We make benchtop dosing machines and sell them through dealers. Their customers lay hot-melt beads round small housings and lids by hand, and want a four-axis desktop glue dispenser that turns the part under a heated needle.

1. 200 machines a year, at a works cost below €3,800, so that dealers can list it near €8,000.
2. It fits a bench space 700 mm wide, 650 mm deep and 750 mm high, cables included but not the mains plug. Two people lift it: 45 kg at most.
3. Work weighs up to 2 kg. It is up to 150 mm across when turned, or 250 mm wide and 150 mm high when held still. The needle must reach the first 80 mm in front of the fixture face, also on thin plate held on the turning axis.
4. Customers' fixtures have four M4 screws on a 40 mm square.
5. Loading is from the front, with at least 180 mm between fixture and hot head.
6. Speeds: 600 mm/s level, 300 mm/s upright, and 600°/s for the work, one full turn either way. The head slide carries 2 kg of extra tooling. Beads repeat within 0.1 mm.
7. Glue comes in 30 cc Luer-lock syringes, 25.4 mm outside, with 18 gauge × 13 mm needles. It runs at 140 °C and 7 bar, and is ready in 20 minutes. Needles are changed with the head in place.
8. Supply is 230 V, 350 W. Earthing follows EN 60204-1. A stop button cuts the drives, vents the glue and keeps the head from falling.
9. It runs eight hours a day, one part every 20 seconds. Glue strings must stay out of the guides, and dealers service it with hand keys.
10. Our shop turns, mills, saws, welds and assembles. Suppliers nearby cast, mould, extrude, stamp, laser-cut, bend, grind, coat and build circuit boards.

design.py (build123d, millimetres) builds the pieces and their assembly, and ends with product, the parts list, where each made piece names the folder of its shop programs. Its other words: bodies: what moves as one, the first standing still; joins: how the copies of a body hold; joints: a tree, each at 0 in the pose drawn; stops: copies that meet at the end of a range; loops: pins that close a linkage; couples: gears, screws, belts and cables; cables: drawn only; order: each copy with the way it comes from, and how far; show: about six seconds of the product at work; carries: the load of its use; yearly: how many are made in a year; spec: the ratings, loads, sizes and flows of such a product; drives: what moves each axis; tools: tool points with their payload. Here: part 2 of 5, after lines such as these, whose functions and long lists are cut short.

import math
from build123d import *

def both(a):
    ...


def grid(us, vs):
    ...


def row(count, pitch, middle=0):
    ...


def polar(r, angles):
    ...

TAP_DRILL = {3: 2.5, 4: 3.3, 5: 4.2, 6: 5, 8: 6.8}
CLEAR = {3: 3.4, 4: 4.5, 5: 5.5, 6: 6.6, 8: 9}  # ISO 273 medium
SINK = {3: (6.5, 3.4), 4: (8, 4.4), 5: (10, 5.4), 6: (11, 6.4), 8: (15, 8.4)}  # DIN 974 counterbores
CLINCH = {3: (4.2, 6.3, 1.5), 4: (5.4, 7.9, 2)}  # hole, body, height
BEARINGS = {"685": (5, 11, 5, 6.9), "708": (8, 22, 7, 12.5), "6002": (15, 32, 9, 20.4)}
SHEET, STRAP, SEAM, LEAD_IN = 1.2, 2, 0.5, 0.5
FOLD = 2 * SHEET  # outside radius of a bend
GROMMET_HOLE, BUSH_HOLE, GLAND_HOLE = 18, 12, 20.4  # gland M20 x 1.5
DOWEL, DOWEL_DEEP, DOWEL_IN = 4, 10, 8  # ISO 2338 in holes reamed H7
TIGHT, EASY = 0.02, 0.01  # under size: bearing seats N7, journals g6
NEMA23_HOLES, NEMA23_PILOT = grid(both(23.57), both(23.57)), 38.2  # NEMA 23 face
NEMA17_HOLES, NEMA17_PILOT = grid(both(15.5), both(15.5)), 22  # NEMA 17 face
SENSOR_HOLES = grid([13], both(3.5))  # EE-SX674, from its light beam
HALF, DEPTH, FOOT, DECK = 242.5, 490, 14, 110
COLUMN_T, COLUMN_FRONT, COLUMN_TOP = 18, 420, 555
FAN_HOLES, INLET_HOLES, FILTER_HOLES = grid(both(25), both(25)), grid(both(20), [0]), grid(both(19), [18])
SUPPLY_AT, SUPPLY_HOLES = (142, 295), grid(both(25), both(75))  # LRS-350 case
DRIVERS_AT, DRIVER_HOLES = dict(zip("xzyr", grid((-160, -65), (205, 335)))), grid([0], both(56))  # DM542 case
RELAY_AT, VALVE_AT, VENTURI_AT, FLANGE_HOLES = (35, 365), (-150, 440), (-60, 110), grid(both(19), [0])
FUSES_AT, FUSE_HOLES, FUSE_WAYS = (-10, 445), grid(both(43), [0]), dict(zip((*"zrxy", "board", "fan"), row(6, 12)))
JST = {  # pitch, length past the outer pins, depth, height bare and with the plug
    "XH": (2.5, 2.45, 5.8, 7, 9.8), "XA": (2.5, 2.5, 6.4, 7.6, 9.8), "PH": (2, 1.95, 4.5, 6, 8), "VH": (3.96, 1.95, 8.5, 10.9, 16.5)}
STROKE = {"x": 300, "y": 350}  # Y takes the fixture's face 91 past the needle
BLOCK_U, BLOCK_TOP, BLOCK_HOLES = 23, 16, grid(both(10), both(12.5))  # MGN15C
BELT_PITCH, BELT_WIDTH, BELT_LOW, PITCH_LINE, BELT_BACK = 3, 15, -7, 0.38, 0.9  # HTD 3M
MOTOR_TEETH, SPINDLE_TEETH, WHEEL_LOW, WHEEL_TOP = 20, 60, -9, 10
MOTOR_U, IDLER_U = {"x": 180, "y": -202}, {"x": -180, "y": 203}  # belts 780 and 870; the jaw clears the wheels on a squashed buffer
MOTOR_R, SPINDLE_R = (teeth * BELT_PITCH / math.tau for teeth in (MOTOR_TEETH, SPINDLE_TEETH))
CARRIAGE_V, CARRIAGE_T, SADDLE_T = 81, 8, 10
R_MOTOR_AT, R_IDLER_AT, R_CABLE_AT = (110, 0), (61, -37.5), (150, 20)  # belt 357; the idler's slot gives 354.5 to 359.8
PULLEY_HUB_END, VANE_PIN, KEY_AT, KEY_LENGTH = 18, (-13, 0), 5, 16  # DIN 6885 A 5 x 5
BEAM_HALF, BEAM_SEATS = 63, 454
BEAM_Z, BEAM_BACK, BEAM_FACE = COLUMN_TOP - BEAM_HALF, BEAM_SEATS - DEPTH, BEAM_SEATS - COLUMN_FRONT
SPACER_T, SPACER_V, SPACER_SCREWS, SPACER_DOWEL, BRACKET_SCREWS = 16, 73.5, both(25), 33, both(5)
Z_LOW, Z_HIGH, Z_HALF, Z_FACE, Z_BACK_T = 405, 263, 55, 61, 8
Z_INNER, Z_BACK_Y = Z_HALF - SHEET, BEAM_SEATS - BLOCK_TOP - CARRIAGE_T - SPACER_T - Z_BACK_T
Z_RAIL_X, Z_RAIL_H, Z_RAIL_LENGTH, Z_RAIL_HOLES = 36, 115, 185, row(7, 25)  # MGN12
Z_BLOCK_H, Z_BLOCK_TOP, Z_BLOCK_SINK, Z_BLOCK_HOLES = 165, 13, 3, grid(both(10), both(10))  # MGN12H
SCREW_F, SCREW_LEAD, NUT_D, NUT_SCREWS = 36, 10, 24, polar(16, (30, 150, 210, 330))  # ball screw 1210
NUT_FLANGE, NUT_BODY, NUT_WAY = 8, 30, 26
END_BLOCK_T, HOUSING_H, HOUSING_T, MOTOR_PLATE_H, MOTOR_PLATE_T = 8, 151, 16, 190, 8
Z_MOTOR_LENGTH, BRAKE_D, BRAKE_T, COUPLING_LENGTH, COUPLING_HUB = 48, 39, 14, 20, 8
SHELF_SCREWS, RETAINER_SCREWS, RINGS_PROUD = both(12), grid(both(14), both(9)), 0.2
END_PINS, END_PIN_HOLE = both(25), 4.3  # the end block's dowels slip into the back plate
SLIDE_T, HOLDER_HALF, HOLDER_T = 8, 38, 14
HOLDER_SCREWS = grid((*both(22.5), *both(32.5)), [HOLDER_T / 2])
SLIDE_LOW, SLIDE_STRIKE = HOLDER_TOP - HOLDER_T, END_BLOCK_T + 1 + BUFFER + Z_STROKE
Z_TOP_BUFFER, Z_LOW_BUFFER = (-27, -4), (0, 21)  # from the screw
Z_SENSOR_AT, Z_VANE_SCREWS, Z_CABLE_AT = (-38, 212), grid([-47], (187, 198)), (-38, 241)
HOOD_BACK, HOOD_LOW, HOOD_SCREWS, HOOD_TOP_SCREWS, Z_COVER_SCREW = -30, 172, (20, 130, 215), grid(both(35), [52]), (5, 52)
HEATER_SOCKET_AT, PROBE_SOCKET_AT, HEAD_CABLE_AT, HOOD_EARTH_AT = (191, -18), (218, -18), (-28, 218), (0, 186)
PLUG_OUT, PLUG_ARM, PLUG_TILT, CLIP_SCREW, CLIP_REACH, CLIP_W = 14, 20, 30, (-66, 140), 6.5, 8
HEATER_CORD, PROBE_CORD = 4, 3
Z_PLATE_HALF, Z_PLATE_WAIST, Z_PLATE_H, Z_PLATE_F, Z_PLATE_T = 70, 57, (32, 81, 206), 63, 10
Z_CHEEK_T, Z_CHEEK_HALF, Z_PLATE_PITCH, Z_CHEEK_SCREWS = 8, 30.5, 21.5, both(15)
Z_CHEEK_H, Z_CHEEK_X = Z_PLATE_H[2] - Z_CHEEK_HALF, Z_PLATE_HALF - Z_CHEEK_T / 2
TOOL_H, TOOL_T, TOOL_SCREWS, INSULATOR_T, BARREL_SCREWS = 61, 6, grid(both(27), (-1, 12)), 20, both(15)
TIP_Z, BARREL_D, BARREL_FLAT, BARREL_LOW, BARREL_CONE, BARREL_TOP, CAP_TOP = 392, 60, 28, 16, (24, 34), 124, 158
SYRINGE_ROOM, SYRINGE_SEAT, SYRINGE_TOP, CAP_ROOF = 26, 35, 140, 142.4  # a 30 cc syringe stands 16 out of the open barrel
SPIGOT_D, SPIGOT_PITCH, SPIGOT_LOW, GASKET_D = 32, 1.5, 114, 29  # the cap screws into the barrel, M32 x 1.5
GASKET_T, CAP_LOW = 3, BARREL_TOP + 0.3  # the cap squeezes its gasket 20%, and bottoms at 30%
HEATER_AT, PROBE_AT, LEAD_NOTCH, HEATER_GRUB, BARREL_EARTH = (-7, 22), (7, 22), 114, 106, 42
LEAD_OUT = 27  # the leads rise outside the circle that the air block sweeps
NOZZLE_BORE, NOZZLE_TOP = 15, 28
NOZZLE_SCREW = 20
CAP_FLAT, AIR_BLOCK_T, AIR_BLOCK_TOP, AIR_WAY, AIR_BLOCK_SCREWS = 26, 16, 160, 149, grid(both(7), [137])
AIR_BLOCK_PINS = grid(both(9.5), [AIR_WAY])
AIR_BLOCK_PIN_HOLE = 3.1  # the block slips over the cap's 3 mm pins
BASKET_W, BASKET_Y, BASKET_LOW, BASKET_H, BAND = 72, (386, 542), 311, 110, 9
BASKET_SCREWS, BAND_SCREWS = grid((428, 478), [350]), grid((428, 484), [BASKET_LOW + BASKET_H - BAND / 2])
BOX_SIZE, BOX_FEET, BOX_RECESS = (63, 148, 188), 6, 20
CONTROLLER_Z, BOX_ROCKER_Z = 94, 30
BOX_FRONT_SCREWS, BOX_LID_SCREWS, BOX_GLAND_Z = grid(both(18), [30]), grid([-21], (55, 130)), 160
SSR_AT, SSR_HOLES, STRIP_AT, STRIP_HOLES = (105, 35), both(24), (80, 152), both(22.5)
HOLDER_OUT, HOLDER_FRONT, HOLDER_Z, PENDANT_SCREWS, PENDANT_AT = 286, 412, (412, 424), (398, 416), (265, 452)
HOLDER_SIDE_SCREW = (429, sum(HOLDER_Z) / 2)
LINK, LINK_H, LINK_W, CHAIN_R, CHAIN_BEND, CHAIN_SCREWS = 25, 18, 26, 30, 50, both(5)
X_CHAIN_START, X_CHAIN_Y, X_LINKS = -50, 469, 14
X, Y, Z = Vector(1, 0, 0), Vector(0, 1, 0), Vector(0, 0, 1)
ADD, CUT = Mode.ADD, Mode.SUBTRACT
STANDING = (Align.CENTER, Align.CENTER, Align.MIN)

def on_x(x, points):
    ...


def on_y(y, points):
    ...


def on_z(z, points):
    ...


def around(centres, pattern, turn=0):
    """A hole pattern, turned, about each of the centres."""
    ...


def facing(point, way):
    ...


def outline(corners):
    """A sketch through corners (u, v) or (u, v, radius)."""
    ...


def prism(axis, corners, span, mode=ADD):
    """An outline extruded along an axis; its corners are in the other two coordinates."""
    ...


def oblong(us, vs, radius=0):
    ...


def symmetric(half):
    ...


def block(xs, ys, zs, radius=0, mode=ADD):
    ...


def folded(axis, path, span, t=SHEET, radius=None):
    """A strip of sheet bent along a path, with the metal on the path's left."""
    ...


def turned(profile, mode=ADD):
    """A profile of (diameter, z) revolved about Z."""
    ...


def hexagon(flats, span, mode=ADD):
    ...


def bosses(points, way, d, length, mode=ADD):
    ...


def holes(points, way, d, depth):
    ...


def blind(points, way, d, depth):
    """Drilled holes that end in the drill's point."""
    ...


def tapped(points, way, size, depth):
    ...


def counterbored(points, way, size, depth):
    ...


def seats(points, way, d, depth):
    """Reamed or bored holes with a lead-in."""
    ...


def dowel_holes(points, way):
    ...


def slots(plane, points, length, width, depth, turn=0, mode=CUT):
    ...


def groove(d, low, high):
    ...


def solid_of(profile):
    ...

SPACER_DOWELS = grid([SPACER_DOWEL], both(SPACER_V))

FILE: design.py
def make_carriage_spacer():
    with BuildPart() as p:
        block(both(40), both(CARRIAGE_V - SPACER_V), (0, SPACER_T), 2)
        holes(on_z(0, grid(SPACER_SCREWS, [0])), Z, CLEAR[5], SPACER_T)
        seats([(SPACER_DOWEL, 0, SPACER_T)], -Z, DOWEL, SPACER_T)
    return p.part


BRACKET_TOP, BRACKET_LANE = BEAM_HALF + 2 * CHAIN_R, BEAM_SEATS - BLOCK_TOP - X_CHAIN_Y
BRACKET_NUTS = [(0, BRACKET_TOP - STRAP, BRACKET_LANE + dw) for dw in CHAIN_SCREWS]


def make_chain_bracket():
    with BuildPart() as p:
        folded(X, [(BRACKET_TOP, BRACKET_LANE - LINK_W / 2), (BRACKET_TOP, 0), (SPACER_V - 7, 0)], both(10), STRAP)
        holes(on_z(0, grid(BRACKET_SCREWS, [SPACER_V])), -Z, CLEAR[4], STRAP)
        holes(BRACKET_NUTS, Y, CLINCH[3][0], STRAP)
    return p.part


# ---- Z axis
Z_RAIL_SCREWS = grid(both(Z_RAIL_X), [Z_RAIL_H + h for h in Z_RAIL_HOLES])
Z_BLOCK_SCREWS = around(grid(both(Z_RAIL_X), [Z_BLOCK_H]), Z_BLOCK_HOLES)
SHELVES_H = (END_BLOCK_T / 2 + 1, HOUSING_H + HOUSING_T / 2, MOTOR_PLATE_H + MOTOR_PLATE_T / 2)
Z_SENSOR_SCREWS = around([Z_SENSOR_AT], SENSOR_HOLES, 90)
SLIDE_FACE, Z_PLATE_HOLES = Z_BLOCK_TOP + SLIDE_T, row(5, Z_PLATE_PITCH, Z_CHEEK_H - Z_PLATE_PITCH)


def make_z_back_plate():
    with BuildPart() as p:
        block(both(Z_INNER), (0, Z_HIGH - 3), (-Z_BACK_T, 0))
        holes(on_z(0, Z_RAIL_SCREWS + Z_SENSOR_SCREWS), -Z, 3, Z_BACK_T)
        holes(on_z(0, grid(SPACER_SCREWS, [BEAM_Z - Z_LOW + v for v in both(SPACER_V)])), -Z, 5, Z_BACK_T)
        counterbored(on_z(-Z_BACK_T, grid(SHELF_SCREWS, SHELVES_H)), Z, 4, Z_BACK_T)
        holes(on_z(0, grid(END_PINS, SHELVES_H[:1])), -Z, END_PIN_HOLE, Z_BACK_T)
        holes(on_z(0, [Z_CABLE_AT]), -Z, 14, Z_BACK_T)
        seats(on_z(-Z_BACK_T, around([(0, BEAM_Z - Z_LOW)], SPACER_DOWELS)), Z, DOWEL, Z_BACK_T)
        for side in both(1):
            tapped(on_x(side * Z_INNER, grid(HOOD_SCREWS, [-Z_BACK_T / 2])), X * -side, 3, 6)
    return p.part


def shelf_threads(height):
    tapped(on_y(SCREW_F, grid(SHELF_SCREWS, [height])), -Y, 4, 10)


def make_z_end_block():
    with BuildPart() as p:
        front = SCREW_F - Z_FACE + 3
        prism(Z, symmetric([(Z_INNER, front), (Z_INNER, front + 12), (35, front + 12, 6), (35, SCREW_F)]), (1, END_BLOCK_T + 1))
        holes([(0, 0, 1)], Z, NUT_WAY, END_BLOCK_T)  # the ball nut's body dips through at the end of the stroke
        holes(on_z(1, [Z_LOW_BUFFER]), Z, 4, END_BLOCK_T)
        shelf_threads(SHELVES_H[0])
        dowel_holes(on_y(SCREW_F, grid(END_PINS, SHELVES_H[:1])), -Y)
        for side in both(1):
            tapped([(side * Z_INNER, SCREW_F - Z_COVER_SCREW[1], Z_COVER_SCREW[0])], X * -side, 3, 6)
    return p.part


def make_z_bearing_block():
    with BuildPart() as p:
        top = HOUSING_T - RINGS_PROUD
        prism(Z, symmetric([(33, -16, 3), (33, 1), (21, 13, 6), (21, SCREW_F)]), (0, top))
        seats([(0, 0, top)], -Z, 22 - TIGHT, 14 - RINGS_PROUD)  # a matched 708A pair, face to face: the retainer clamps it to its preload
        holes([(0, 0, 0)], Z, 18, HOUSING_T)
        tapped(on_z(top, RETAINER_SCREWS), -Z, 3, 8)
        holes(on_z(0, [Z_TOP_BUFFER]), Z, 4, HOUSING_T)
        shelf_threads(HOUSING_T / 2)
    return p.part


def make_bearing_retainer():
    with BuildPart() as p:
        block(both(19), both(14), (0, STRAP), 3)
        holes([(0, 0, 0)], Z, 18, STRAP)
        holes(on_z(0, RETAINER_SCREWS), Z, CLEAR[3], STRAP)
    return p.part


def make_z_motor_plate():
    with BuildPart() as p:
        prism(Z, symmetric([(21, -21, 3), (21, SCREW_F)]), (0, MOTOR_PLATE_T))
        seats([(0, 0, MOTOR_PLATE_T)], -Z, NEMA17_PILOT, MOTOR_PLATE_T)
        holes(on_z(0, NEMA17_HOLES), Z, CLEAR[3], MOTOR_PLATE_T)
        shelf_threads(MOTOR_PLATE_T / 2)
    return p.part


def make_z_slide():
    with BuildPart() as p:
        wing, low, top = Z_PLATE_HALF - Z_CHEEK_T, Z_CHEEK_H - Z_CHEEK_HALF, Z_CHEEK_H + Z_CHEEK_HALF
        prism(Z, symmetric([(50, SLIDE_LOW, 3), (50, low, 6), (wing, low), (wing, top), (22, top), (22, HOUSING_H - 5, 6)]), (0, SLIDE_T))
        block(both(11), (SLIDE_LOW - 10, SLIDE_STRIKE), (0, SLIDE_T), 6, CUT)  # the lower buffer strikes in this notch
        holes(on_z(SLIDE_T, Z_BLOCK_SCREWS), -Z, CLEAR[3], SLIDE_T)
        holes(on_z(SLIDE_T, Z_BLOCK_SCREWS), -Z, SINK[3][0], Z_BLOCK_SINK)  # heads flush: an MGN12 block is tapped only 3.5 deep
        holes(on_z(0, around([(0, SLIDE_LOW)], HOLDER_SCREWS)), Z, 4, SLIDE_T)
        holes(on_z(0, Z_VANE_SCREWS), Z, 3, SLIDE_T)
        for side in both(1):
            tapped([(side * wing, Z_CHEEK_H + h, SLIDE_T / 2) for h in Z_CHEEK_SCREWS], X * -side, 4, 8)
    return p.part


def make_nut_holder():
    with BuildPart() as p:
        half = SCREW_F - SLIDE_FACE
        block(both(HOLDER_HALF), both(half), (0, HOLDER_T))
        seats([(0, 0, 0)], Z, NUT_D, HOLDER_T)
        tapped(on_z(0, NUT_SCREWS), Z, 4, 10)
        counterbored(on_y(-half, HOLDER_SCREWS), Y, 4, 2 * half)
    return p.part


def make_z_vane():
    with BuildPart() as p:
        x, h = Z_SENSOR_AT[0] + SHEET / 2, Z_SENSOR_AT[1]
        folded(Y, [(x, -12), (x, SHEET), (-52, SHEET)], (h - 5, h + 3))
        block((-52, -42), (Z_VANE_SCREWS[0][1] - 5, h), (0, SHEET))
        holes(on_z(0, Z_VANE_SCREWS), Z, CLEAR[3], SHEET)
    return p.part


def make_z_cheek():
    with BuildPart() as p:
        prism(X, symmetric([(Z_CHEEK_HALF, Z_BLOCK_TOP - 2, 2), (Z_CHEEK_HALF, Z_PLATE_F)]), both(Z_CHEEK_T / 2))
        counterbored(on_x(Z_CHEEK_T / 2, grid(Z_CHEEK_SCREWS, [Z_BLOCK_TOP + SLIDE_T / 2])), -X, 4, Z_CHEEK_T)
        tapped(on_z(Z_PLATE_F, grid([0], row(3, Z_PLATE_PITCH))), -Z, 4, 12)
    return p.part


def make_z_plate():
    with BuildPart() as p:
        low, step, top = Z_PLATE_H
        prism(Z, symmetric([(Z_PLATE_WAIST, low, 6), (Z_PLATE_WAIST, step, 6), (Z_PLATE_HALF, step, 6), (Z_PLATE_HALF, top, 2)]), (0, Z_PLATE_T))
        block(both(32), (104, 174), (0, Z_PLATE_T), 10, CUT)
        holes(on_z(0, grid(both(Z_CHEEK_X), Z_PLATE_HOLES)), Z, CLEAR[4], Z_PLATE_T)
        slots(Plane.XY.offset(Z_PLATE_T), grid(both(Z_PLATE_HALF), Z_PLATE_HOLES), Z_CHEEK_T + SINK[4][0], SINK[4][0], -SINK[4][1])  # counterbores, open to the edge
        tapped(on_z(0, [CLIP_SCREW]), Z, 3, 6.5)
        counterbored(on_z(0, around([(0, TOOL_H)], TOOL_SCREWS)), Z, 4, Z_PLATE_T)
        holes([(0, TOOL_H + h, 0) for h in BARREL_SCREWS], Z, 10, Z_PLATE_T)
    return p.part


def make_tool_plate():
    with BuildPart() as p:
        block(both(53), both(25), (0, TOOL_T), 4)
        holes(on_z(0, TOOL_SCREWS), Z, 4, TOOL_T)
        holes(on_z(0, grid([0], BARREL_SCREWS)), Z, CLEAR[5], TOOL_T)
    return p.part


def make_insulator():
    with BuildPart() as p:
        block(both(11), both(23), (0, INSULATOR_T), 2)
        holes(on_z(0, grid([0], BARREL_SCREWS)), Z, CLEAR[5], INSULATOR_T)
    return p.part


def make_z_front_cover():
    with BuildPart() as p:
        top = Z_HIGH - SHEET
        folded(Y, symmetric([(Z_HALF, SLIDE_FACE + 2), (Z_HALF, Z_FACE)]), (0, top - 3))
        folded(X, [(top, Z_FACE - 16), (top, Z_FACE), (top - 10, Z_FACE)], both(Z_HALF - 3))
        holes(on_y(top, HOOD_TOP_SCREWS), -Y, CLINCH[3][0], SHEET)
        holes(on_x(-Z_HALF, [Z_COVER_SCREW]), X, CLEAR[3], 2 * Z_HALF)
    return p.part


def make_z_hood():
    with BuildPart() as p:
        slot, joint, eaves = Z_BLOCK_TOP - 2, SLIDE_FACE + 2 - SEAM, Z_HIGH - SHEET - SEAM
        folded(Y, symmetric([(-Z_HALF, slot), (-Z_HALF, HOOD_BACK)]), (HOOD_LOW, Z_HIGH - 3))
        folded(X, [(Z_HIGH - 10, HOOD_BACK), (Z_HIGH, HOOD_BACK), (Z_HIGH, Z_FACE)], both(Z_HALF - 3))
        block(both(Z_HALF), (Z_HIGH - SHEET, Z_HIGH), (HOOD_BACK + 4, Z_FACE))
        for side in both(1):
            prism(X, [(0, -Z_BACK_T - 2), (HOOD_LOW, -Z_BACK_T - 2), (HOOD_LOW, HOOD_BACK + 4), (eaves, HOOD_BACK + 4), (eaves, joint),
                      (Z_PLATE_H[2] + 4, joint), (Z_PLATE_H[2] + 4, slot), (0, slot)], (side * Z_INNER, side * Z_HALF))
        holes(on_x(-Z_HALF, grid(HOOD_SCREWS, [-Z_BACK_T / 2])), X, CLEAR[3], 2 * Z_HALF)
        holes(on_y(Z_HIGH, HOOD_TOP_SCREWS), -Y, CLEAR[3], SHEET)
        holes(on_z(HOOD_BACK, [Z_CABLE_AT, HEAD_CABLE_AT]), Z, GROMMET_HOLE, SHEET)
        holes(on_z(HOOD_BACK, [HOOD_EARTH_AT]), Z, 4, SHEET)
        holes(on_x(-Z_HALF, [HEATER_SOCKET_AT, PROBE_SOCKET_AT]), X, 12.2, SHEET)
    return p.part


# ---- Glue head
BARREL = [(28, BARREL_LOW), (30, BARREL_LOW + 1), (30, BARREL_CONE[0]), (BARREL_D, BARREL_CONE[1]), (BARREL_D, BARREL_TOP - LEAD_IN), (BARREL_D - 1, BARREL_TOP)]
SPIGOT_CORE, THREAD_LOW = SPIGOT_D - SPIGOT_PITCH, SPIGOT_LOW - 2.5
BARREL_BORE = [(SYRINGE_ROOM, SYRINGE_SEAT), (SYRINGE_ROOM, THREAD_LOW - 5), (SPIGOT_CORE, THREAD_LOW - 3), (SPIGOT_CORE, BARREL_TOP - 1.25), (SPIGOT_D + 1, BARREL_TOP)]
NOZZLE_SEAT = [(NOZZLE_BORE + 1, BARREL_LOW), (NOZZLE_BORE, BARREL_LOW + LEAD_IN), (NOZZLE_BORE, SYRINGE_SEAT + 1)]
BARREL_MOUNTS = [(0, Z_LOW + TOOL_H - TIP_Z + h) for h in BARREL_SCREWS]


def make_barrel():
    with BuildPart() as p:
        turned(solid_of(BARREL))
        turned(solid_of(BARREL_BORE), CUT)
        turned(solid_of(NOZZLE_SEAT), CUT)
        holes([(0, 0, BARREL_TOP)], -Z, SPIGOT_D, BARREL_TOP - THREAD_LOW)
        holes([(0, 0, NOZZLE_SCREW)], X, 3, BARREL_D / 2)
        block(both(20), (BARREL_FLAT, BARREL_D), (0, BARREL_TOP), mode=CUT)
        prism(Y, oblong(both(13), (LEAD_NOTCH, BARREL_TOP + 10), 2.5), (18.5, BARREL_D), CUT)
        blind(on_z(LEAD_NOTCH, [HEATER_AT]), -Z, 6, 60)
        blind(on_z(LEAD_NOTCH, [PROBE_AT]), -Z, 4, 36)
        tapped(on_y(BARREL_FLAT, BARREL_MOUNTS), -Y, 5, 10.5)
        tapped([(0, BARREL_FLAT, BARREL_EARTH)], -Y, 4, 8)
        holes([(x, BARREL_FLAT, HEATER_GRUB) for x, y in (HEATER_AT, PROBE_AT)], -Y, 3, BARREL_FLAT - HEATER_AT[1])
    return p.part


CAP = [(SPIGOT_D - 2, SPIGOT_LOW), (SPIGOT_D, SPIGOT_LOW + 1), (SPIGOT_D, CAP_LOW), (BARREL_D - 1, CAP_LOW), (BARREL_D, CAP_LOW + LEAD_IN),
       (BARREL_D, CAP_TOP - 6), (BARREL_D - 12, CAP_TOP)]
CAP_BORE = [(SYRINGE_ROOM + 1, SPIGOT_LOW), (SYRINGE_ROOM, SPIGOT_LOW + LEAD_IN), (SYRINGE_ROOM, CAP_ROOF - 2)]
SPIGOT_RELIEF, GASKET_GROOVE = (SPIGOT_D - 2.3, CAP_LOW - 3, CAP_LOW), (GASKET_D, CAP_ROOF - GASKET_T - 0.2, CAP_ROOF)


def make_barrel_cap():
    with BuildPart() as p:
        turned(solid_of(CAP))
        turned(solid_of(CAP_BORE), CUT)
        groove(*SPIGOT_RELIEF)
        turned(oblong((0, GASKET_D), GASKET_GROOVE[1:]), CUT)  # the undercut keeps the gasket in the lifted cap
        block(both(20), (-BARREL_D, -CAP_FLAT), (BARREL_TOP, CAP_TOP), mode=CUT)
        blind([(0, 0, CAP_ROOF)], Z, 5, AIR_WAY + 2 - CAP_ROOF)
        holes([(0, -CAP_FLAT, AIR_WAY)], Y, 2.8, CAP_FLAT)
        tapped(on_y(-CAP_FLAT, AIR_BLOCK_SCREWS), Y, 4, 5.5)
        blind(on_y(-CAP_FLAT, AIR_BLOCK_PINS), Y, 3, 8)
    return p.part


AIR_INLET_Y = -6


def make_air_block():
    with BuildPart() as p:
        block(both(14), (-AIR_BLOCK_T, 0), (CAP_LOW, AIR_BLOCK_TOP))
        slots(Plane.XZ.offset(AIR_BLOCK_T), [(0, AIR_BLOCK_TOP)], 36, 7, -4, 90)
        counterbored(on_y(-AIR_BLOCK_T, AIR_BLOCK_SCREWS), Y, 4, AIR_BLOCK_T)
        holes(on_y(0, AIR_BLOCK_PINS), -Y, AIR_BLOCK_PIN_HOLE, AIR_BLOCK_T)
        holes([(0, 0, AIR_WAY)], -Y, 8, 1.2)  # O-ring 5 x 1.5
        holes([(0, 0, AIR_WAY)], -Y, 2.8, -AIR_INLET_Y)
        blind([(0, AIR_INLET_Y, AIR_BLOCK_TOP)], -Z, TAP_DRILL[5], AIR_BLOCK_TOP - AIR_WAY + 2)
        holes([(0, AIR_INLET_Y, AIR_BLOCK_TOP)], -Z, 5, 6)
    return p.part


NOZZLE = [(3, 4), (18, 12), (18, BARREL_LOW), (NOZZLE_BORE - 0.04, BARREL_LOW), (NOZZLE_BORE - 0.04, NOZZLE_TOP - LEAD_IN), (NOZZLE_BORE - 1, NOZZLE_TOP)]
NOZZLE_NECK = (NOZZLE_BORE - 1.5, NOZZLE_SCREW - 2, NOZZLE_SCREW + 2)  # the lock screw bears here
NOZZLE_ROOMS, NEEDLE_HOLE = [(11.5, 22.5), (8.2, 13.5)], 1.4  # bore and floor for the collar and hub of ISO 80369-7; 18 gauge


def make_nozzle():
    with BuildPart() as p:
        turned(solid_of(NOZZLE))
        groove(*NOZZLE_NECK)
        for d, low in NOZZLE_ROOMS:
            blind([(0, 0, NOZZLE_TOP)], -Z, d, NOZZLE_TOP - low)
        holes([(0, 0, 0)], Z, NEEDLE_HOLE, NOZZLE_TOP)
    return p.part


# ---- Side units
BOX_HALF, BOX_D, BOX_H = BOX_SIZE[0] / 2, BOX_SIZE[1], BOX_SIZE[2]


def make_basket():
    with BuildPart() as p:
        front, rear = BASKET_Y
        folded(Y, [(-BASKET_W, BASKET_H), (-BASKET_W, 0), (0, 0), (0, 52)], (front + 5, rear - 5), STRAP)
        folded(Z, [(0, BAND_SCREWS[1][0] - 5), (0, rear), (-BASKET_W, rear), (-BASKET_W, front), (0, front), (0, BAND_SCREWS[0][0] + 5)],
               (BASKET_H - BAND, BASKET_H), STRAP)
        for y in row(2, 67, (front + rear) / 2):
            prism(X, oblong((y - 27.5, y + 27.5), (14, BASKET_H - 14), 3), (-BASKET_W, STRAP - BASKET_W), CUT)
        holes([(0, y, z - BASKET_LOW) for y, z in BAND_SCREWS], -X, CLEAR[3], BASKET_W)  # the outer holes let the key through
        holes([(0, y, z - BASKET_LOW) for y, z in BASKET_SCREWS], -X, CLEAR[4], STRAP)
    return p.part


SSR_STUDS = around([SSR_AT], grid(SSR_HOLES, [0]))
STRIP_STUDS = around([STRIP_AT], grid([0], STRIP_HOLES))
BOX_EARTH, BOX_FRONT_EARTH, BOX_LID_EARTH = (125, 110), (-8, 31), (-21, 85)


def make_heater_case():
    with BuildPart() as p:
        folded(Y, [(-BOX_HALF, 0), (BOX_HALF, 0), (BOX_HALF, BOX_H), (-BOX_HALF, BOX_H)], (0, BOX_D - 3))
        for z in (0, BOX_H - SHEET):
            block((-BOX_HALF, BOX_HALF - 4), (0, BOX_D), (z, z + SHEET))
        folded(Z, [(BOX_HALF, BOX_D - 10), (BOX_HALF, BOX_D), (-BOX_HALF, BOX_D)], (3, BOX_H - 3))
        holes(on_z(0, BOX_FRONT_SCREWS + BOX_LID_SCREWS), Z, CLEAR[3], BOX_H)
        holes(on_x(BOX_HALF, [*SSR_STUDS, *STRIP_STUDS, BOX_EARTH]), -X, 4, SHEET)
        holes([(0, BOX_D, BOX_GLAND_Z)], -Y, GLAND_HOLE, SHEET)
    return p.part


def make_heater_front():
    with BuildPart() as p:
        low, top = SHEET, BOX_H - SHEET
        folded(X, [(BOX_RECESS + 17, top), (BOX_RECESS, top), (BOX_RECESS, low), (BOX_RECESS + 17, low)], both(BOX_HALF - FOLD))
        holes(on_z(0, BOX_FRONT_SCREWS), Z, CLINCH[3][0], BOX_H)
        holes(on_z(low, [BOX_FRONT_EARTH]), Z, 4, SHEET)
        with BuildSketch(Plane.XZ.offset(-BOX_RECESS)):
            with Locations((0, CONTROLLER_Z)):
                Rectangle(45, 45)  # 1/16 DIN cut-out
            with Locations((0, BOX_ROCKER_Z)):
                Rectangle(28.2, 11.2)  # KCD3 cut-out
        extrude(amount=-SHEET, mode=CUT)
    return p.part


def make_heater_lid():
    with BuildPart() as p:
        low, top, rear = SHEET, BOX_H - SHEET, BOX_D - SHEET - SEAM
        folded(Y, [(18 - BOX_HALF, top), (-BOX_HALF, top), (-BOX_HALF, low), (18 - BOX_HALF, low)], (42, rear))
        block((-BOX_HALF, SHEET - BOX_HALF), (0, 50), (low + 3.2, top - 3.2))
        block((-BOX_HALF, SHEET - BOX_HALF), (0, 40), (low + SEAM, top - SEAM))
        holes(on_z(0, BOX_LID_SCREWS), Z, CLINCH[3][0], BOX_H)
        holes(on_z(low, [BOX_LID_EARTH]), Z, 4, SHEET)
    return p.part


def make_pendant_holder():
    with BuildPart() as p:
        out = HOLDER_OUT - HALF
        folded(Z, [(0, HOLDER_SIDE_SCREW[0] + 7), (0, HOLDER_FRONT), (out, HOLDER_FRONT), (out, DEPTH + STRAP), (-2, DEPTH + STRAP)], HOLDER_Z, STRAP)
        block((1 - COLUMN_T, -1), (DEPTH, DEPTH + STRAP), (PENDANT_SCREWS[0] - 8, HOLDER_Z[1]))
        holes(on_y(DEPTH, grid([-COLUMN_T / 2], PENDANT_SCREWS)), Y, CLEAR[4], STRAP)
        holes(on_x(0, [HOLDER_SIDE_SCREW]), X, CLEAR[4], out)  # the outer hole lets the key through
    return p.part


# ---- Standard parts
def shank(d, length):
    return [(0, -length), (0.76 * d, -length), (d, 0.12 * d - length), (d, 0)]


def make_cap_screw(d, length):  # ISO 4762
    head, key = {3: (5.5, 2.5), 4: (7, 3), 5: (8.5, 4), 6: (10, 5), 8: (13, 6)}[d]
    with BuildPart() as p:
        turned([*shank(d, length), (head, 0), (head, 0.9 * d), (0.9 * head, d), (0, d)])
        hexagon(key, (0.45 * d, d), CUT)
    return p.part


def make_button_screw(d, length):  # ISO 7380
    with BuildPart() as p:
        turned([*shank(d, length), (1.9 * d, 0), (1.9 * d, 0.1 * d), (1.5 * d, 0.35 * d), (0.85 * d, 0.55 * d), (0, 0.55 * d)])
        hexagon(d / 2 + 0.5, (0.2 * d, d), CUT)
    return p.part


def make_set_screw(d, length):  # ISO 4026
    with BuildPart() as p:
        turned([*shank(d, length), (0, 0)])
        hexagon(d / 2, (-0.4 * length, 0), CUT)
    return p.part


def make_dowel(d, length):  # ISO 2338
    with BuildPart() as p:
        Cylinder(d / 2, length, align=STANDING)
        chamfer(p.edges().filter_by(GeomType.CIRCLE), d / 10)
    return p.part


def make_nut(d, flats, height):
    with BuildPart() as p:
        hexagon(flats, (0, height))
        holes([(0, 0, 0)], Z, d, height)
    return p.part


def make_ring(bore, outside, height):
    with BuildPart() as p:
        turned(oblong((bore, outside), (0, height)))
    return p.part


def make_clinch_nut(d):
    hole, body, height = CLINCH[d]
    with BuildPart() as p:
        turned([(d, -0.9), (hole, -0.9), (hole, 0), (body, 0), (body, height), (d, height)])
    return p.part


def make_stud():
    with BuildPart() as p:
        turned(solid_of([(4, 0), (4, 11.5), (3.1, 12)]))
    return p.part


def make_e_clip():  # DIN 6799 4
    with BuildPart() as p:
        turned(oblong((4, 9), (0, 0.7)))
        block((0, 5), both(1.67), (0, 0.7), mode=CUT)
    return p.part


def make_key():  # DIN 6885 A
    with BuildPart() as p:
        slots(Plane.YZ, [(0, 0)], KEY_LENGTH, 5, 5, 90, ADD)
    return p.part


def make_inner_ring(name):
    bore, outside, width, land = BEARINGS[name]
    return make_ring(bore, land, width)


def make_outer_ring(name):
    bore, outside, width, land = BEARINGS[name]
    with BuildPart() as p:
        turned([(land + 1, 0), (outside, 0), (outside, width), (land + 1, width), (land + 0.06, width - 0.3), (land + 0.06, 0.3)])
    return p.part


def make_o_ring():
    with BuildPart() as p:
        Torus(3.25, 0.75)
    return p.part

def make_grommet():
    with BuildPart() as p:
        turned([(14, -SHEET - 1.2), (20, -SHEET - 1.2), (20, -SHEET), (GROMMET_HOLE, -SHEET), (GROMMET_HOLE, 0), (22, 0), (22, 1.5), (14, 1.5)])
    return p.part


def make_deep_grommet(wall):
    with BuildPart() as p:
        turned([(9.5, -wall - 1), (13.6, -wall - 1), (13.6, -wall), (BUSH_HOLE, -wall), (BUSH_HOLE, 0), (15, 0), (15, 1.2), (9.5, 1.2)])
    return p.part


def make_gland():  # M20 x 1.5
    with BuildPart() as p:
        turned(solid_of([(20, -8), (20, 17), (17, 20)]))
        for span in ((0, 4), (6, 16)):
            hexagon(24, span)
        holes([(0, 0, -8)], Z, 14, 28)
    return p.part


def make_toothed_washer(bore, outside, height):  # DIN 6798 A, pressed flat
    with BuildPart() as p:
        turned(oblong((bore, outside), (0, height)))
        with PolarLocations(outside / 2, 11):
            Box(outside / 4, height, 2, mode=CUT)
    return p.part


def make_cable_clip():
    with BuildPart() as p:
        high = HEATER_CORD + PROBE_CORD
        block((-3.5, CLIP_REACH), both(CLIP_W / 2), (0, 0.8))
        for wall, mode in ((0.8, ADD), (0, CUT)):
            slots(Plane.XZ.offset(-CLIP_W / 2), [(CLIP_REACH, 0.8 + high / 2)], high + 2 * wall, HEATER_CORD + 2 * wall, CLIP_W, 90, mode)
        holes([(0, 0, 0)], Z, CLEAR[3], 0.8)
    return p.part


def make_foot():
    with BuildPart() as p:
        turned(solid_of([(34, 0), (40, 4), (40, FOOT), (8, FOOT), (8, FOOT + 14), (6.5, FOOT + 15)]))
    return p.part


def make_box_foot():
    with BuildPart() as p:
        turned(solid_of([(10, -BOX_FEET), (12, 0)]))
    return p.part


def make_buffer(length, d=10):
    with BuildPart() as p:
        turned([*shank(4, 6), (d, 0), (d, length - 1), (d - 2, length), (0, length)])
    return p.part


def make_earth_tag():
    with BuildPart() as p:
        block((-4, 14), both(4), (0, 0.8), 2)
        block((9, 14), both(4), (0, 8))
        holes([(0, 0, 0)], Z, 4.3, 0.8)
    return p.part


# ---- Bought drive parts
def make_motor_case():  # NEMA 23, 56 long
    with BuildPart() as p:
        block(both(28.5), both(28.5), (-56, 0), 4)
        for x, y in grid(both(28.5), both(28.5)):
            block((x - 10, x + 10), (y - 10, y + 10), (-56, -5), 4, CUT)
        bosses([(0, 0, 0)], Z, 38.1, 1.6)
        block((28.5, 35), both(7), (-54, -46))  # socket with its keyed plug
        holes(on_z(0, NEMA23_HOLES), -Z, 4.5, 5)
        turned(solid_of([(8.1, -52.5), (8.1, -44), (30.6, -44), (30.6, -12), (8.1, -12), (8.1, 2)]), CUT)
    return p.part


def make_motor_rotor():
    with BuildPart() as p:
        turned(solid_of([(8, -52), (8, -43.95), (30, -43.95), (30, -12.05), (8, -12.05), (8, 24.5), (7, 25)]))
        block((3.5, 5), both(4), (3, 25), mode=CUT)
    return p.part


def make_z_motor_case():  # NEMA 17, with a flat spring-applied brake on its rear shaft
    with BuildPart() as p:
        block(both(21), both(21), (-Z_MOTOR_LENGTH, 0))
        chamfer(p.edges().filter_by(Axis.Z), 3)
        bosses([(0, 0, 0)], Z, 21.96, 2)
        bosses([(0, 0, -Z_MOTOR_LENGTH)], -Z, BRAKE_D, BRAKE_T)
        block((21, 26), both(6), (-47, -37))  # sockets with their keyed plugs
        block((18, 26), both(4), (-55, -49))
        holes(on_z(0, NEMA17_HOLES), -Z, 3, 5)
        turned(solid_of([(5.1, -60.5), (5.1, -38), (22.6, -38), (22.6, -10), (5.1, -10), (5.1, 2)]), CUT)
    return p.part


def make_z_motor_rotor():
    with BuildPart() as p:
        turned(solid_of([(5, -60), (5, -37.95), (22, -37.95), (22, -10.05), (5, -10.05), (5, 14.5), (4, 15)]))
    return p.part


def rail_section(width, height, play=0):
    half, race = width / 2 + play, height - 3
    return symmetric([(half, 0), (half, race - 1), (half - 1, race), (half, race + 1), (half, height + play)])


def make_rail(width, height, length, places):
    with BuildPart() as p:
        prism(X, rail_section(width, height), both(length / 2))
        holes(on_z(height, grid(places, [0])), -Z, 3.5, height)
        holes(on_z(height, grid(places, [0])), -Z, 6, 4.5)
    return p.part


def make_rail_block(rail, size, places, deep):
    length, width, top = size
    with BuildPart() as p:
        block(both(length / 2 - 7), both(width / 2), (top / 4, top))
        block(both(length / 2), both(width / 2 - 0.5), (top / 4, top - 0.5))  # end caps and wipers
        prism(X, rail_section(*rail, 0.04), both(length), CUT)
        holes(on_z(top, places), -Z, 3, deep)
    return p.part


TOOTH_IN = PITCH_LINE + 0.3


def toothed_wheel(teeth):
    r = teeth * BELT_PITCH / math.tau
    with BuildSketch(Plane.XY.offset(WHEEL_LOW), mode=Mode.PRIVATE) as rim:
        Circle(r - PITCH_LINE)
        with PolarLocations(r - TOOTH_IN, teeth):
            Circle(1, mode=CUT)
    extrude(rim.sketch, WHEEL_TOP - WHEEL_LOW)
    bosses([(0, 0, WHEEL_LOW), (0, 0, WHEEL_TOP - 1.2)], Z, round(2 * r + 3), 1.2)


def make_motor_pulley():
    with BuildPart() as p:
        toothed_wheel(MOTOR_TEETH)
        bosses([(0, 0, WHEEL_LOW)], -Z, 19, 6.5)
        seats([(0, 0, WHEEL_LOW - 6.5)], Z, 8.02, 26)
        holes([(0, 0, WHEEL_LOW - 3)], X, 4, 10)
    return p.part


def make_idler():
    with BuildPart() as p:
        toothed_wheel(MOTOR_TEETH)
        holes([(0, 0, WHEEL_LOW), (0, 0, WHEEL_TOP - 5)], Z, 11 - TIGHT / 2, 5)
        holes([(0, 0, WHEEL_LOW)], Z, 9.8, 20)
    return p.part


def make_spindle_pulley():
    with BuildPart() as p:
        toothed_wheel(SPINDLE_TEETH)
        bosses([(0, 0, WHEEL_TOP)], Z, 34, PULLEY_HUB_END - WHEEL_TOP)
        holes(on_z(PULLEY_HUB_END, [VANE_PIN]), -Z, 3, 14)
        seats([(0, 0, WHEEL_LOW)], Z, 15.02, 30)
        block((0, 9.8), both(2.51), (WHEEL_LOW, PULLEY_HUB_END), mode=CUT)
    return p.part


AXIS_WHEELS = {axis: [((MOTOR_U[axis], 0), MOTOR_R), ((IDLER_U[axis], 0), MOTOR_R)] for axis in STROKE}
R_WHEELS = [((0, 0), SPINDLE_R), (R_IDLER_AT, MOTOR_R), (R_MOTOR_AT, MOTOR_R)]


def belt_wraps(wheels):
    """Centre, pitch radius, and the angles at which the belt meets and leaves each wheel."""
    leaves = [math.atan2(b[1] - a[1], b[0] - a[0]) - math.acos((ra - rb) / math.dist(a, b)) for (a, ra), (b, rb) in zip(wheels, wheels[1:] + wheels[:1])]
    return [(Vector(c), r, on, on + (off - on) % math.tau) for (c, r), on, off in zip(wheels, leaves[-1:] + leaves, leaves)]


def spoke(centre, r, angle):
    return centre + Vector(math.cos(angle), math.sin(angle)) * r


def belt_teeth(wheels):
    """The middle of each tooth, and the angle of a tooth on each wheel."""
    wraps = belt_wraps(wheels)
    runs = [spoke(b[0], b[1], b[2]) - spoke(a[0], a[1], a[3]) for a, b in zip(wraps, wraps[1:] + wraps[:1])]
    length = sum(r * (off - on) + run.length for (c, r, on, off), run in zip(wraps, runs))
    pitch, teeth, phases = length / round(length / BELT_PITCH), [], []
    s = round(-wraps[0][2] * wraps[0][1], 6) % BELT_PITCH
    for (c, r, on, off), run in zip(wraps, runs):
        arc = r * (off - on)
        phases.append(math.degrees(on + s / r))
        while s < arc + run.length - 0.001:
            teeth.append(spoke(c, r - TOOTH_IN, on + min(s, arc) / r) + run.normalized() * max(s - arc, 0))
            s += pitch
        s -= arc + run.length
    return teeth, phases


def make_belt(wheels):
    wraps = belt_wraps(wheels)
    with BuildPart() as p:
        with BuildSketch(Plane.XY.offset(BELT_LOW)):
            for more, mode in ((BELT_BACK, ADD), (-PITCH_LINE, CUT)):
                arcs = [[spoke(c, r + more, a) for a in (on, (on + off) / 2, off)] for c, r, on, off in wraps]
                with BuildLine():
                    for arc, following in zip(arcs, arcs[1:] + arcs[:1]):
                        ThreePointArc(*arc)
                        Line(arc[-1], following[0])
                make_face(mode=mode)
            with Locations(*belt_teeth(wheels)[0]):
                Circle(0.85)
        extrude(amount=BELT_WIDTH)
    return p.part


SCREW_SHOULDER, SCREW_LOCK, COUPLING_H = HOUSING_H + 2, HOUSING_H + HOUSING_T, 172
SCREW_END = END_BLOCK_T + 1 + HOLDER_T - NUT_BODY  # the free end still fills the nut on a squashed buffer
COUPLING_SCREWS = row(2, 10, COUPLING_LENGTH / 2)


def make_ball_screw():
    with BuildPart() as p:
        turned(solid_of([(11, SCREW_END), (12, SCREW_END + LEAD_IN), (12, SCREW_SHOULDER), (8, SCREW_SHOULDER), (8, COUPLING_H - 0.5),
                         (6, COUPLING_H), (6, COUPLING_H + 8.5), (5, COUPLING_H + 9)]))
    return p.part


def make_ball_nut():
    with BuildPart() as p:
        turned([(12.08, -NUT_FLANGE), (42, -NUT_FLANGE), (42, 0), (NUT_D - 0.03, 0), (NUT_D - 0.03, NUT_BODY - LEAD_IN), (NUT_D - 1, NUT_BODY), (12.08, NUT_BODY)])
        block(both(30), both(14.5), (-NUT_FLANGE, NUT_BODY), mode=Mode.INTERSECT)
        counterbored(on_z(-NUT_FLANGE, NUT_SCREWS), Z, 4, NUT_FLANGE)
    return p.part


def make_coupling():
    with BuildPart() as p:
        low, mid, high = COUPLING_HUB, COUPLING_LENGTH / 2, COUPLING_LENGTH - COUPLING_HUB
        turned([(6, 0), (20, 0), (20, low), (18, low), (18, high), (20, high), (20, COUPLING_LENGTH), (5, COUPLING_LENGTH), (5, mid), (6, mid)])
        for z, hub in zip(COUPLING_SCREWS, ((0, low), (high, COUPLING_LENGTH))):
            block(both(0.5), (-10, 0), hub, mode=CUT)
            holes([(-10, -6.2, z)], X, 3, 10)
            holes([(0, -6.2, z)], X, 3.2, 10)
            holes([(3, -6.2, z)], X, 5.8, 10)
    return p.part


def make_home_sensor():
    with BuildPart() as p:
        block(both(3.2), both(6.8), (0, 15.5))
        block(both(4), both(2.5), (6.5, 16), mode=CUT)
        block((0, 17), both(6.8), (0, 3))
        block((17, 23), both(4), (0, 6))  # socket with its keyed plug
        holes(on_z(0, SENSOR_HOLES), Z, CLEAR[3], 3)
    return p.part


def chain_cheeks(sides):
    """Side plates with a socket at 0 and a pin at the pitch, relieved for the bend on the sides named."""
    r, wall = LINK_H / 2, 1.4
    for side in both(1):
        for own, other, z in ((0, LINK, LINK_W / 2 - wall), (LINK, 0, LINK_W / 2 - 3)):
            way = 1 if own else -1
            with BuildSketch(Plane.XY.offset(side * z), mode=Mode.PRIVATE) as plate:
                with Locations((LINK / 2, 0)):
                    SlotCenterToCenter(LINK, LINK_H)
                with Locations((other, 0)):
                    Circle(r + 0.2, mode=CUT)
                for up in sides:
                    add(outline([(other, 0), (other + way * 14, up * 11), (other, up * 11)][::way * up]), mode=CUT)
            extrude(plate.sketch, side * wall)
        block((11.5, 13.5), both(r), (side * (LINK_W / 2 - 3), side * LINK_W / 2))
        holes([(0, 0, side * LINK_W / 2)], Z * -side, 8.15, wall)
        bosses([(LINK, 0, side * (LINK_W / 2 - 3))], Z * side, 8, 3)


def make_chain_link():
    with BuildPart() as p:
        chain_cheeks([1])
        for up in both(1):
            block((8.5, 16.5), (up * (LINK_H / 2 - 2), up * LINK_H / 2), both(LINK_W / 2 - 3.2))
            block((11.5, 13.5), (up * (LINK_H / 2 - 2), up * LINK_H / 2), both(LINK_W / 2 - 3))
    return p.part


def make_chain_end():
    with BuildPart() as p:
        chain_cheeks(both(1))
        block((8.5, 16.5), (-LINK_H / 2, 2 - LINK_H / 2), both(LINK_W / 2 - 3.2))
        block((11.5, 13.5), (-LINK_H / 2, 2 - LINK_H / 2), both(LINK_W / 2 - 3))
        holes(on_y(0, grid([LINK / 2], CHAIN_SCREWS)), -Y, CLEAR[3], LINK_H)
    return p.part


# ---- Bought controls: the panel's face is z = 0
def make_gauge_case():
    with BuildPart() as p:
        turned(solid_of([(10, -40), (10, -22), (41, -22), (41, 0), (46, 0), (46, 5), (44, 7), (40, 7), (40, 2)]))
        holes(on_z(-22, grid(both(13), [0])), Z, 3, 7)
        bosses([(0, 0, 2)], Z, 1.6, 2.6)  # arbor
    return p.part


def make_gauge_dial():
    with BuildPart() as p:
        turned(oblong((2, 40), (2, 3)))
        with BuildSketch(Plane.XY.offset(3)):
            with PolarLocations(16.5, 11, -45, 297):
                Rectangle(4, 0.7)
        extrude(amount=-0.4, mode=CUT)
    return p.part


def make_gauge_pointer():
    with BuildPart() as p:
        bosses([(0, 0, 3)], Z, 4, 1.6)
        prism(Z, [(-6, -1.2), (16, -0.3), (16, 0.3), (-6, 1.2)], (3.8, 4.4))
        holes([(0, 0, 3)], Z, 1.6, 1.6)
    return p.part


def make_gauge_glass():
    with BuildPart() as p:
        bosses([(0, 0, 5.5)], Z, 40, 1)
    return p.part


def make_gauge_clamp():
    with BuildPart() as p:
        folded(Y, symmetric([(-24, -SHEET), (-24, -23.2)]), both(8))
        holes([(0, 0, -24)], Z, 11, 3)
        holes(on_z(-24, grid(both(13), [0])), Z, CLEAR[3], 3)
    return p.part


REGULATOR_PORTS = on_z(-48, grid(both(10), both(8)))


def make_regulator():
    with BuildPart() as p:
        turned(solid_of([(30, -SHEET), (30, 9), (29, 9), (28, 22), (26, 24), (18, 24), (18, 23.4)]))
        holes(on_z(24, polar(15, range(0, 360, 30))), -Z, 3, 13)
        block(both(20), both(18), (-40, -SHEET), 4)
        bosses(REGULATOR_PORTS, Z, 10, 8)
    return p.part


def make_regulator_nut():
    with BuildPart() as p:
        turned([(30, 0), (38, 0), (38, 6), (36, 7), (30, 7)])
        holes(on_z(7, polar(19.5, range(0, 360, 30))), -Z, 3, 5)
    return p.part


NEEDLE_VALVE_PORTS = on_z(-30, grid(both(5), [0]))


def make_needle_valve():
    with BuildPart() as p:
        turned(solid_of([(12, -SHEET), (12, 5), (5, 5), (5, 9), (11, 9), (11, 15), (9, 16)]))
        block(both(10), both(8), (-22, -SHEET), 2)
        bosses(NEEDLE_VALVE_PORTS, Z, 9, 8)
    return p.part


def make_button(d, square=False):
    with BuildPart() as p:
        turned(solid_of([(d - 2, -22), (d - 2, -10), (d, -10), (d, 0), (d + 2, 0), (d + 2, 5)]))
        if square:
            block(both(d / 2 + 1.5), both(d / 2 + 1.5), (0, 5), 1)
        block(both(3), both(2), (-28, -22))  # lugs under a keyed plug
    return p.part


def make_button_cap(size, square=False):
    with BuildPart() as p:
        with BuildSketch(Plane.XY.offset(5)):
            RectangleRounded(size, size, 1.5) if square else Circle(size / 2)
        extrude(amount=3.5)
        fillet(p.edges().group_by(Axis.Z)[-1], 1)
    return p.part


def make_stop_head():  # a mushroom, to be struck with the palm
    with BuildPart() as p:
        turned(solid_of([(14, 5), (14, 10), (30, 13), (30, 20), (24, 24)]))
    return p.part


def snap_body(width, height, depth):
    """A body for a panel cut-out, with a barb behind the sheet at each end."""
    block(both(width / 2), both(height / 2), (-depth, 0))
    for side in both(1):
        edge = side * height / 2
        prism(X, [(edge, -SHEET), (edge + side * 0.6, -SHEET), (edge, -7)], both(3))
        block(both(width), (edge - side * 2, edge - side), (-depth + 3, -0.5), mode=CUT)


def make_rocker_switch(width, height):
    with BuildPart() as p:
        snap_body(width - 3, height - 3, 18)
        block(both(width / 2), both(height / 2), (0, 2.5), 1)
        block(both(width / 2 - 3), both(8), (-26, -18))  # tabs under a keyed plug
    return p.part


def make_rocker(width):
    with BuildPart() as p:
        prism(X, [(-12, 2.5), (12, 2.5), (12, 3.5), (0, 4.2), (-11.5, 7)], both(width / 2))
    return p.part


def make_inlet():
    with BuildPart() as p:
        block(both(25), both(18), (0, 3), 4)
        block(both(14), both(16), (-40, 0), 2)
        prism(Z, symmetric([(12, -3), (12, 8), (7, 13)]), (-14, 3), CUT)
        for x, y in ((-7, 3), (7, 3), (0, 7)):
            block((x - 1, x + 1), (y - 2, y + 2), (-14, 0))
        block(both(11), (-14, -6), (3, 4))  # fuse drawer
        holes(on_z(0, INLET_HOLES), Z, CLEAR[3], 3)
    return p.part


def make_socket():  # GX16
    with BuildPart() as p:
        turned(solid_of([(12, -14), (12, -8), (16, -8), (16, 0), (19, 0), (19, 2), (16, 2), (16, 8), (12.5, 8), (12.5, 0)]))
    return p.part


def make_plug():
    with BuildPart() as p:
        turned(solid_of([(16, 8), (16, 2.5), (19, 2.5), (19, 12), (15, 13), (15, 28), (10, 34)]))
    return p.part


def make_socket_cap():
    with BuildPart() as p:
        turned(solid_of([(16, 8), (16, 2.5), (19, 2.5), (19, 9), (17, 10)]))
    return p.part


def make_head_socket():  # M12
    with BuildPart() as p:
        turned(solid_of([(10, -12), (10, -6), (12, -6), (12, 0), (15, 0), (15, 2), (12, 2), (12, 8), (9, 8), (9, 0)]))
    return p.part


def make_angle_plug():  # M12
    with BuildPart() as p:
        turned(solid_of([(12, 8), (12, 2.5), (15, 2.5), (15, 8.5), (12, 9), (12, PLUG_OUT + 4), (9, PLUG_OUT + 5.5)]))
        bosses([(0, 0, PLUG_OUT)], X, 9, PLUG_ARM)
    return p.part


def make_fan():
    with BuildPart() as p:
        block(both(30), both(30), (0, 20), 4)
        holes([(0, 0, 0)], Z, 57, 20)
        bosses([(0, 0, 2)], Z, 26, 18)
        for turn in (45, 135):
            slots(Plane.XY.offset(18), [(0, 0)], 62, 3, 2, turn, ADD)
        with PolarLocations(19.5, 7), Locations((0, 0, 9)):
            Box(15, 14, 1, rotation=(40, 0, 0))
        holes(on_z(0, FAN_HOLES), Z, CLEAR[4], 20)
    return p.part


def make_air_filter():
    with BuildPart() as p:
        block(both(24), (0, 2), (-10, 23))
        block(both(13), (2, 28), both(11), 3)
        bosses([(-24, 15, 0)], X, 11, 48)
        bosses([(0, 15, -11)], -Z, 23, 40)
        bosses([(0, 15, -51)], -Z, 8, 8)
        holes(on_y(0, FILTER_HOLES), Y, CLEAR[3], 2)
    return p.part


def make_power_supply():
    with BuildPart() as p:
        block(both(57.5), both(107.5), (0, 30))
        block(both(56), (89, 108), (6, 30), mode=CUT)
        block(both(44), (92, 104), (6, 20))  # terminal strip
        slots(Plane.XY.offset(30), grid(row(9, 10), (-60, 20)), 60, 4, -1, 90)
        holes(on_z(0, SUPPLY_HOLES), Z, 4, 4)
    return p.part


DRIVER_PLUGS = {"signal": -32, "motor": 8, "power": 34}


def make_driver():
    with BuildPart() as p:
        block((-37.5, 38), both(59), (0, 3), 2)
        block((-37.5, 28), both(50), (3, 34), 2)
        for y in DRIVER_PLUGS.values():
            block((28, 38), (y - 11, y + 11), (12, 24))  # keyed terminal plugs
        slots(Plane.XY.offset(34), grid([-5], row(8, 10)), 44, 3, -1)
        holes(on_z(0, DRIVER_HOLES), Z, CLEAR[3], 3)
    return p.part


def mounting_flange():
    block(both(24), both(8), (0, 3), 3)
    holes(on_z(0, FLANGE_HOLES), Z, CLEAR[3], 3)


def make_relay():
    with BuildPart() as p:
        mounting_flange()
        block(both(14), both(24), (0, 24), 1)
        for y in row(3, 16):
            block(both(11), (y - 3, y + 3), (24, 29))  # tabs under keyed plugs
    return p.part


def make_fuse_block():
    with BuildPart() as p:
        block(both(48), both(8), (0, 3), 3)
        block(both(38), both(20), (0, 14), 2)
        for x in FUSE_WAYS.values():
            block((x - 2.6, x + 2.6), both(9.5), (14, 26))  # blade fuse, ISO 8820-3
            for y in both(16):
                block((x - 4, x + 4), (y - 2.5, y + 2.5), (14, 22))  # tabs under plugs
        holes(on_z(0, FUSE_HOLES), Z, CLEAR[3], 3)
    return p.part


def make_valve():
    with BuildPart() as p:
        mounting_flange()
        block(both(14), both(12), (0, 19), 1)
        block(both(11), (12, 36), (0, 24), 2)  # coil
        bosses(on_z(19, grid(row(3, 9.5), [0])), Z, 8.5, 8)
    return p.part


def make_venturi():
    with BuildPart() as p:
        mounting_flange()
        block(both(14), both(8), (0, 16), 1)
        bosses(on_z(16, grid(both(8), [0])), Z, 9, 8)
        bosses([(0, 8, 9)], Y, 10, 16)  # silencer
    return p.part


def make_header(series, pins):  # JST, with its plug
    pitch, end, depth, bare, mated = JST[series]
    half = pitch * (pins - 1) / 2 + end
    with BuildPart() as p:
        block(both(half), both(depth / 2), (0, bare))
        block(both(half - 0.8), both(depth / 2 - 0.9), (bare, mated))
    return p.part


def make_controller():  # 1/16 DIN
    with BuildPart() as p:
        snap_body(44.8, 44.8, 20)
        block(both(22.4), both(22.4), (-75, -20))
        block(both(24), both(24), (0, 6), 1.5)
        bosses(on_z(6, grid([-18], row(4, 10))), Z, 6, 1)
        bosses(on_z(6, grid([21], row(5, 8))), Z, 2.5, 0.6)  # lamps
    return p.part


def make_window(width, height):
    with BuildPart() as p:
        block(both(width / 2), both(height / 2), (0, 0.6), 1)
    return p.part


def make_solid_state_relay():
    with BuildPart() as p:
        block(both(30), both(22), (0, 3), 2)
        block(both(18), both(22), (3, 23), 1)
        holes(on_z(0, grid(SSR_HOLES, [0])), Z, CLEAR[4], 3)
    return p.part


def make_terminal_strip():
    with BuildPart() as p:
        block(both(27), both(11), (0, 4), 1)
        block(both(18), both(11), (4, 17))
        holes(on_z(0, grid(STRIP_HOLES, [0])), Z, CLEAR[4], 4)
    return p.part


def make_pendant():
    with BuildPart() as p:
        for z, thick, wide in ((0, 28, 80), (18, 36, 92), (85, 36, 92), (90, 30, 84)):
            with BuildSketch(Plane.XY.offset(z)):
                RectangleRounded(thick, wide, 7)
        loft(ruled=True)
        block(both(13), both(35), (-114, 0), 7)
        fillet(p.edges().group_by(Axis.Z)[0], 5)
        bosses([(0, 0, -114)], -Z, 11, 30)
        with BuildSketch(Plane.YZ.offset(13)):  # keys
            with Locations(*grid(row(4, 13), row(6, 14, -58))):
                Rectangle(10, 9)
        extrude(amount=0.8)
    return p.part


SYRINGE_TIP = SYRINGE_TOP - 118.5
COLLAR_D, COLLAR_LOW, LUG_D, LUGS = 11, SYRINGE_TIP + 2.1, 7.8, (SYRINGE_TIP + 0.5, SYRINGE_TIP + 6)  # Luer lock with a full thread, ISO 80369-7


def luer(height):
    """A point of the 6% taper of ISO 80369-7, so far above the syringe's tip."""
    return 4 + 0.06 * height, SYRINGE_TIP + height


def make_syringe():  # 30 cc; it stands on its shoulder, which takes the air's thrust
    with BuildPart() as p:
        turned([(2, SYRINGE_TIP), luer(0), luer(7.5), (LUG_D, SYRINGE_TIP + 7.5), (LUG_D, COLLAR_LOW), (COLLAR_D, COLLAR_LOW), (COLLAR_D, SYRINGE_SEAT),
                (25.4, SYRINGE_SEAT), (25.4, SYRINGE_TOP), (22.6, SYRINGE_TOP), (22.6, SYRINGE_SEAT + 6), (2, SYRINGE_SEAT + 1)])
    return p.part


def make_needle():  # 18 gauge; its hub locks in the syringe's collar and hangs free in the nozzle
    with BuildPart() as p:
        turned([(0.84, 0), (1.27, 0), (1.27, 13), (6, 14.5), (6, LUGS[0]), *grid([LUG_D], LUGS), luer(6), luer(-1.5), (0.84, 15.5)])
    return p.part


def make_piston():
    with BuildPart() as p:
        turned([(0, 0), (22.6, 5), (22.6, 18), (20.6, 18), (20.6, 6), (0, 1.5)])
    return p.part


def make_cartridge(d, length):
    """A heater or a probe with its leads taken out at a right angle."""
    with BuildPart() as p:
        bosses([(0, 0, 0)], -Z, d - 0.04, length)
        block(both(3.4), (-3.2, LEAD_OUT), (0, 8))
        bosses([(0, LEAD_OUT, 0)], Z, 8, 14)
    return p.part


def make_fitting():  # M5 to 4 mm tube
    with BuildPart() as p:
        hexagon(8, (0, 5))
        turned(solid_of([(5, -4), (5, 0), (7.8, 0), (7.8, 11), (6, 11), (6, 12), (8, 12), (8, 13)]))
        holes([(0, 0, -4)], Z, 2.5, 17)
    return p.part


# ---- Assembly
HOME = Location()
PLACES, BODIES, JOINS, JOINTS, COUPLES, LOOPS, STOPS = {}, {"frame": []}, [], [], [], [], []
SCREWS = {}


def spot(frame, point):
    return (frame * Pos(point)).position


def heading(frame, way):
    return spot(frame, way) - frame.position


def listed(vector):
    return [round(v, 4) for v in vector]


class Bench:
    """Pieces that are put together in one place, in a frame of their own, and the steps that do it."""

    def __init__(self, name, frame=HOME, body="frame"):
        self.name, self.frame, self.body, self.steps = name, frame, body, []

    def work_on(self, frame, body):
        self.frame, self.body = frame, body

    def copy(self, piece, at=HOME, body=None):
        PLACES.setdefault(piece, []).append(self.frame * at)
        name = f"{piece}-{len(PLACES[piece])}"
        BODIES.setdefault(body or self.body, []).append(name)
        return name

    def step(self, names, way, travel):
        self.steps.append({"put": names, "from": listed(heading(self.frame, way)), "travel": travel})

    def put(self, piece, at, way, travel=60, body=None, join=None):
        name = self.copy(piece, at, body)
        self.step([name], way, travel)
        if join:
            JOINS.append([name, *join])
        return name

    def several(self, piece, points, way, travel=20, join=None, turn=HOME):
        names = [self.copy(piece, facing(p, way) * turn) for p in points]
        self.step(names, way, travel)
        JOINS.extend([name, *join] for name in names if join)
        return names

    def screws(self, kind, d, length, points, way):
        SCREWS[piece := f"{kind} screw M{d}x{length}"] = kind, d, length
        return self.several(piece, points, way, length + 2)

    def push_aside(self, names, move):
        self.steps[-1]["aside"] = {name: listed(heading(self.frame, move)) for name in names}

    def clinch(self, size, sheet, points, way):
        self.several(f"Clinch nut M{size}", points, way, 5, (sheet, "press"))  # the sheet flows into an undercut, as with studs and standoffs

    def dowels(self, holder, points, way):
        """Pins across the face of a joint, pressed into the holder."""
        self.several("Dowel 4x16", [Vector(p) - way * DOWEL_IN for p in points], way, join=(holder, "press"))

    def grommet(self, sheet, point, way):
        self.several("Grommet", [point], way, 10, (sheet, "snap"))

    def earth(self, at, stud=True):
        """A tag on bare metal under a toothed washer, held by a nut on a stud or by a screw."""
        way = heading(at, Z)
        self.put("Earth tag", at, way)
        self.put("Toothed washer", at * Pos(0, 0, 0.8), way)
        if stud:
            self.put("Nut M4", at * Pos(0, 0, 1.3), way)
        else:
            self.screws("Button", 4, 8, [spot(at, Z * 1.3)], way)

    def gland(self, point, way):
        self.several("Cable gland", [point], way)
        self.several("Gland nut", [Vector(point) - way * SHEET], -way)

    def unit(self, parts, way, travel=80):
        names = [self.copy(*part) for part in parts]
        self.step(names, way, travel)
        return names

    def bearing(self, size, at, way, inner_body, outer_body, travel=40):
        return self.unit([(f"Bearing {size} inner", at, inner_body), (f"Bearing {size} outer", at, outer_body)], way, travel)

    def mount(self, group, way, travel=100, path=None):
        self.steps.append({"group": group.name, "steps": group.steps})
        self.step(["@" + group.name], way, travel)
        if path:
            self.steps[-1] = {"put": ["@" + group.name], "path": path}
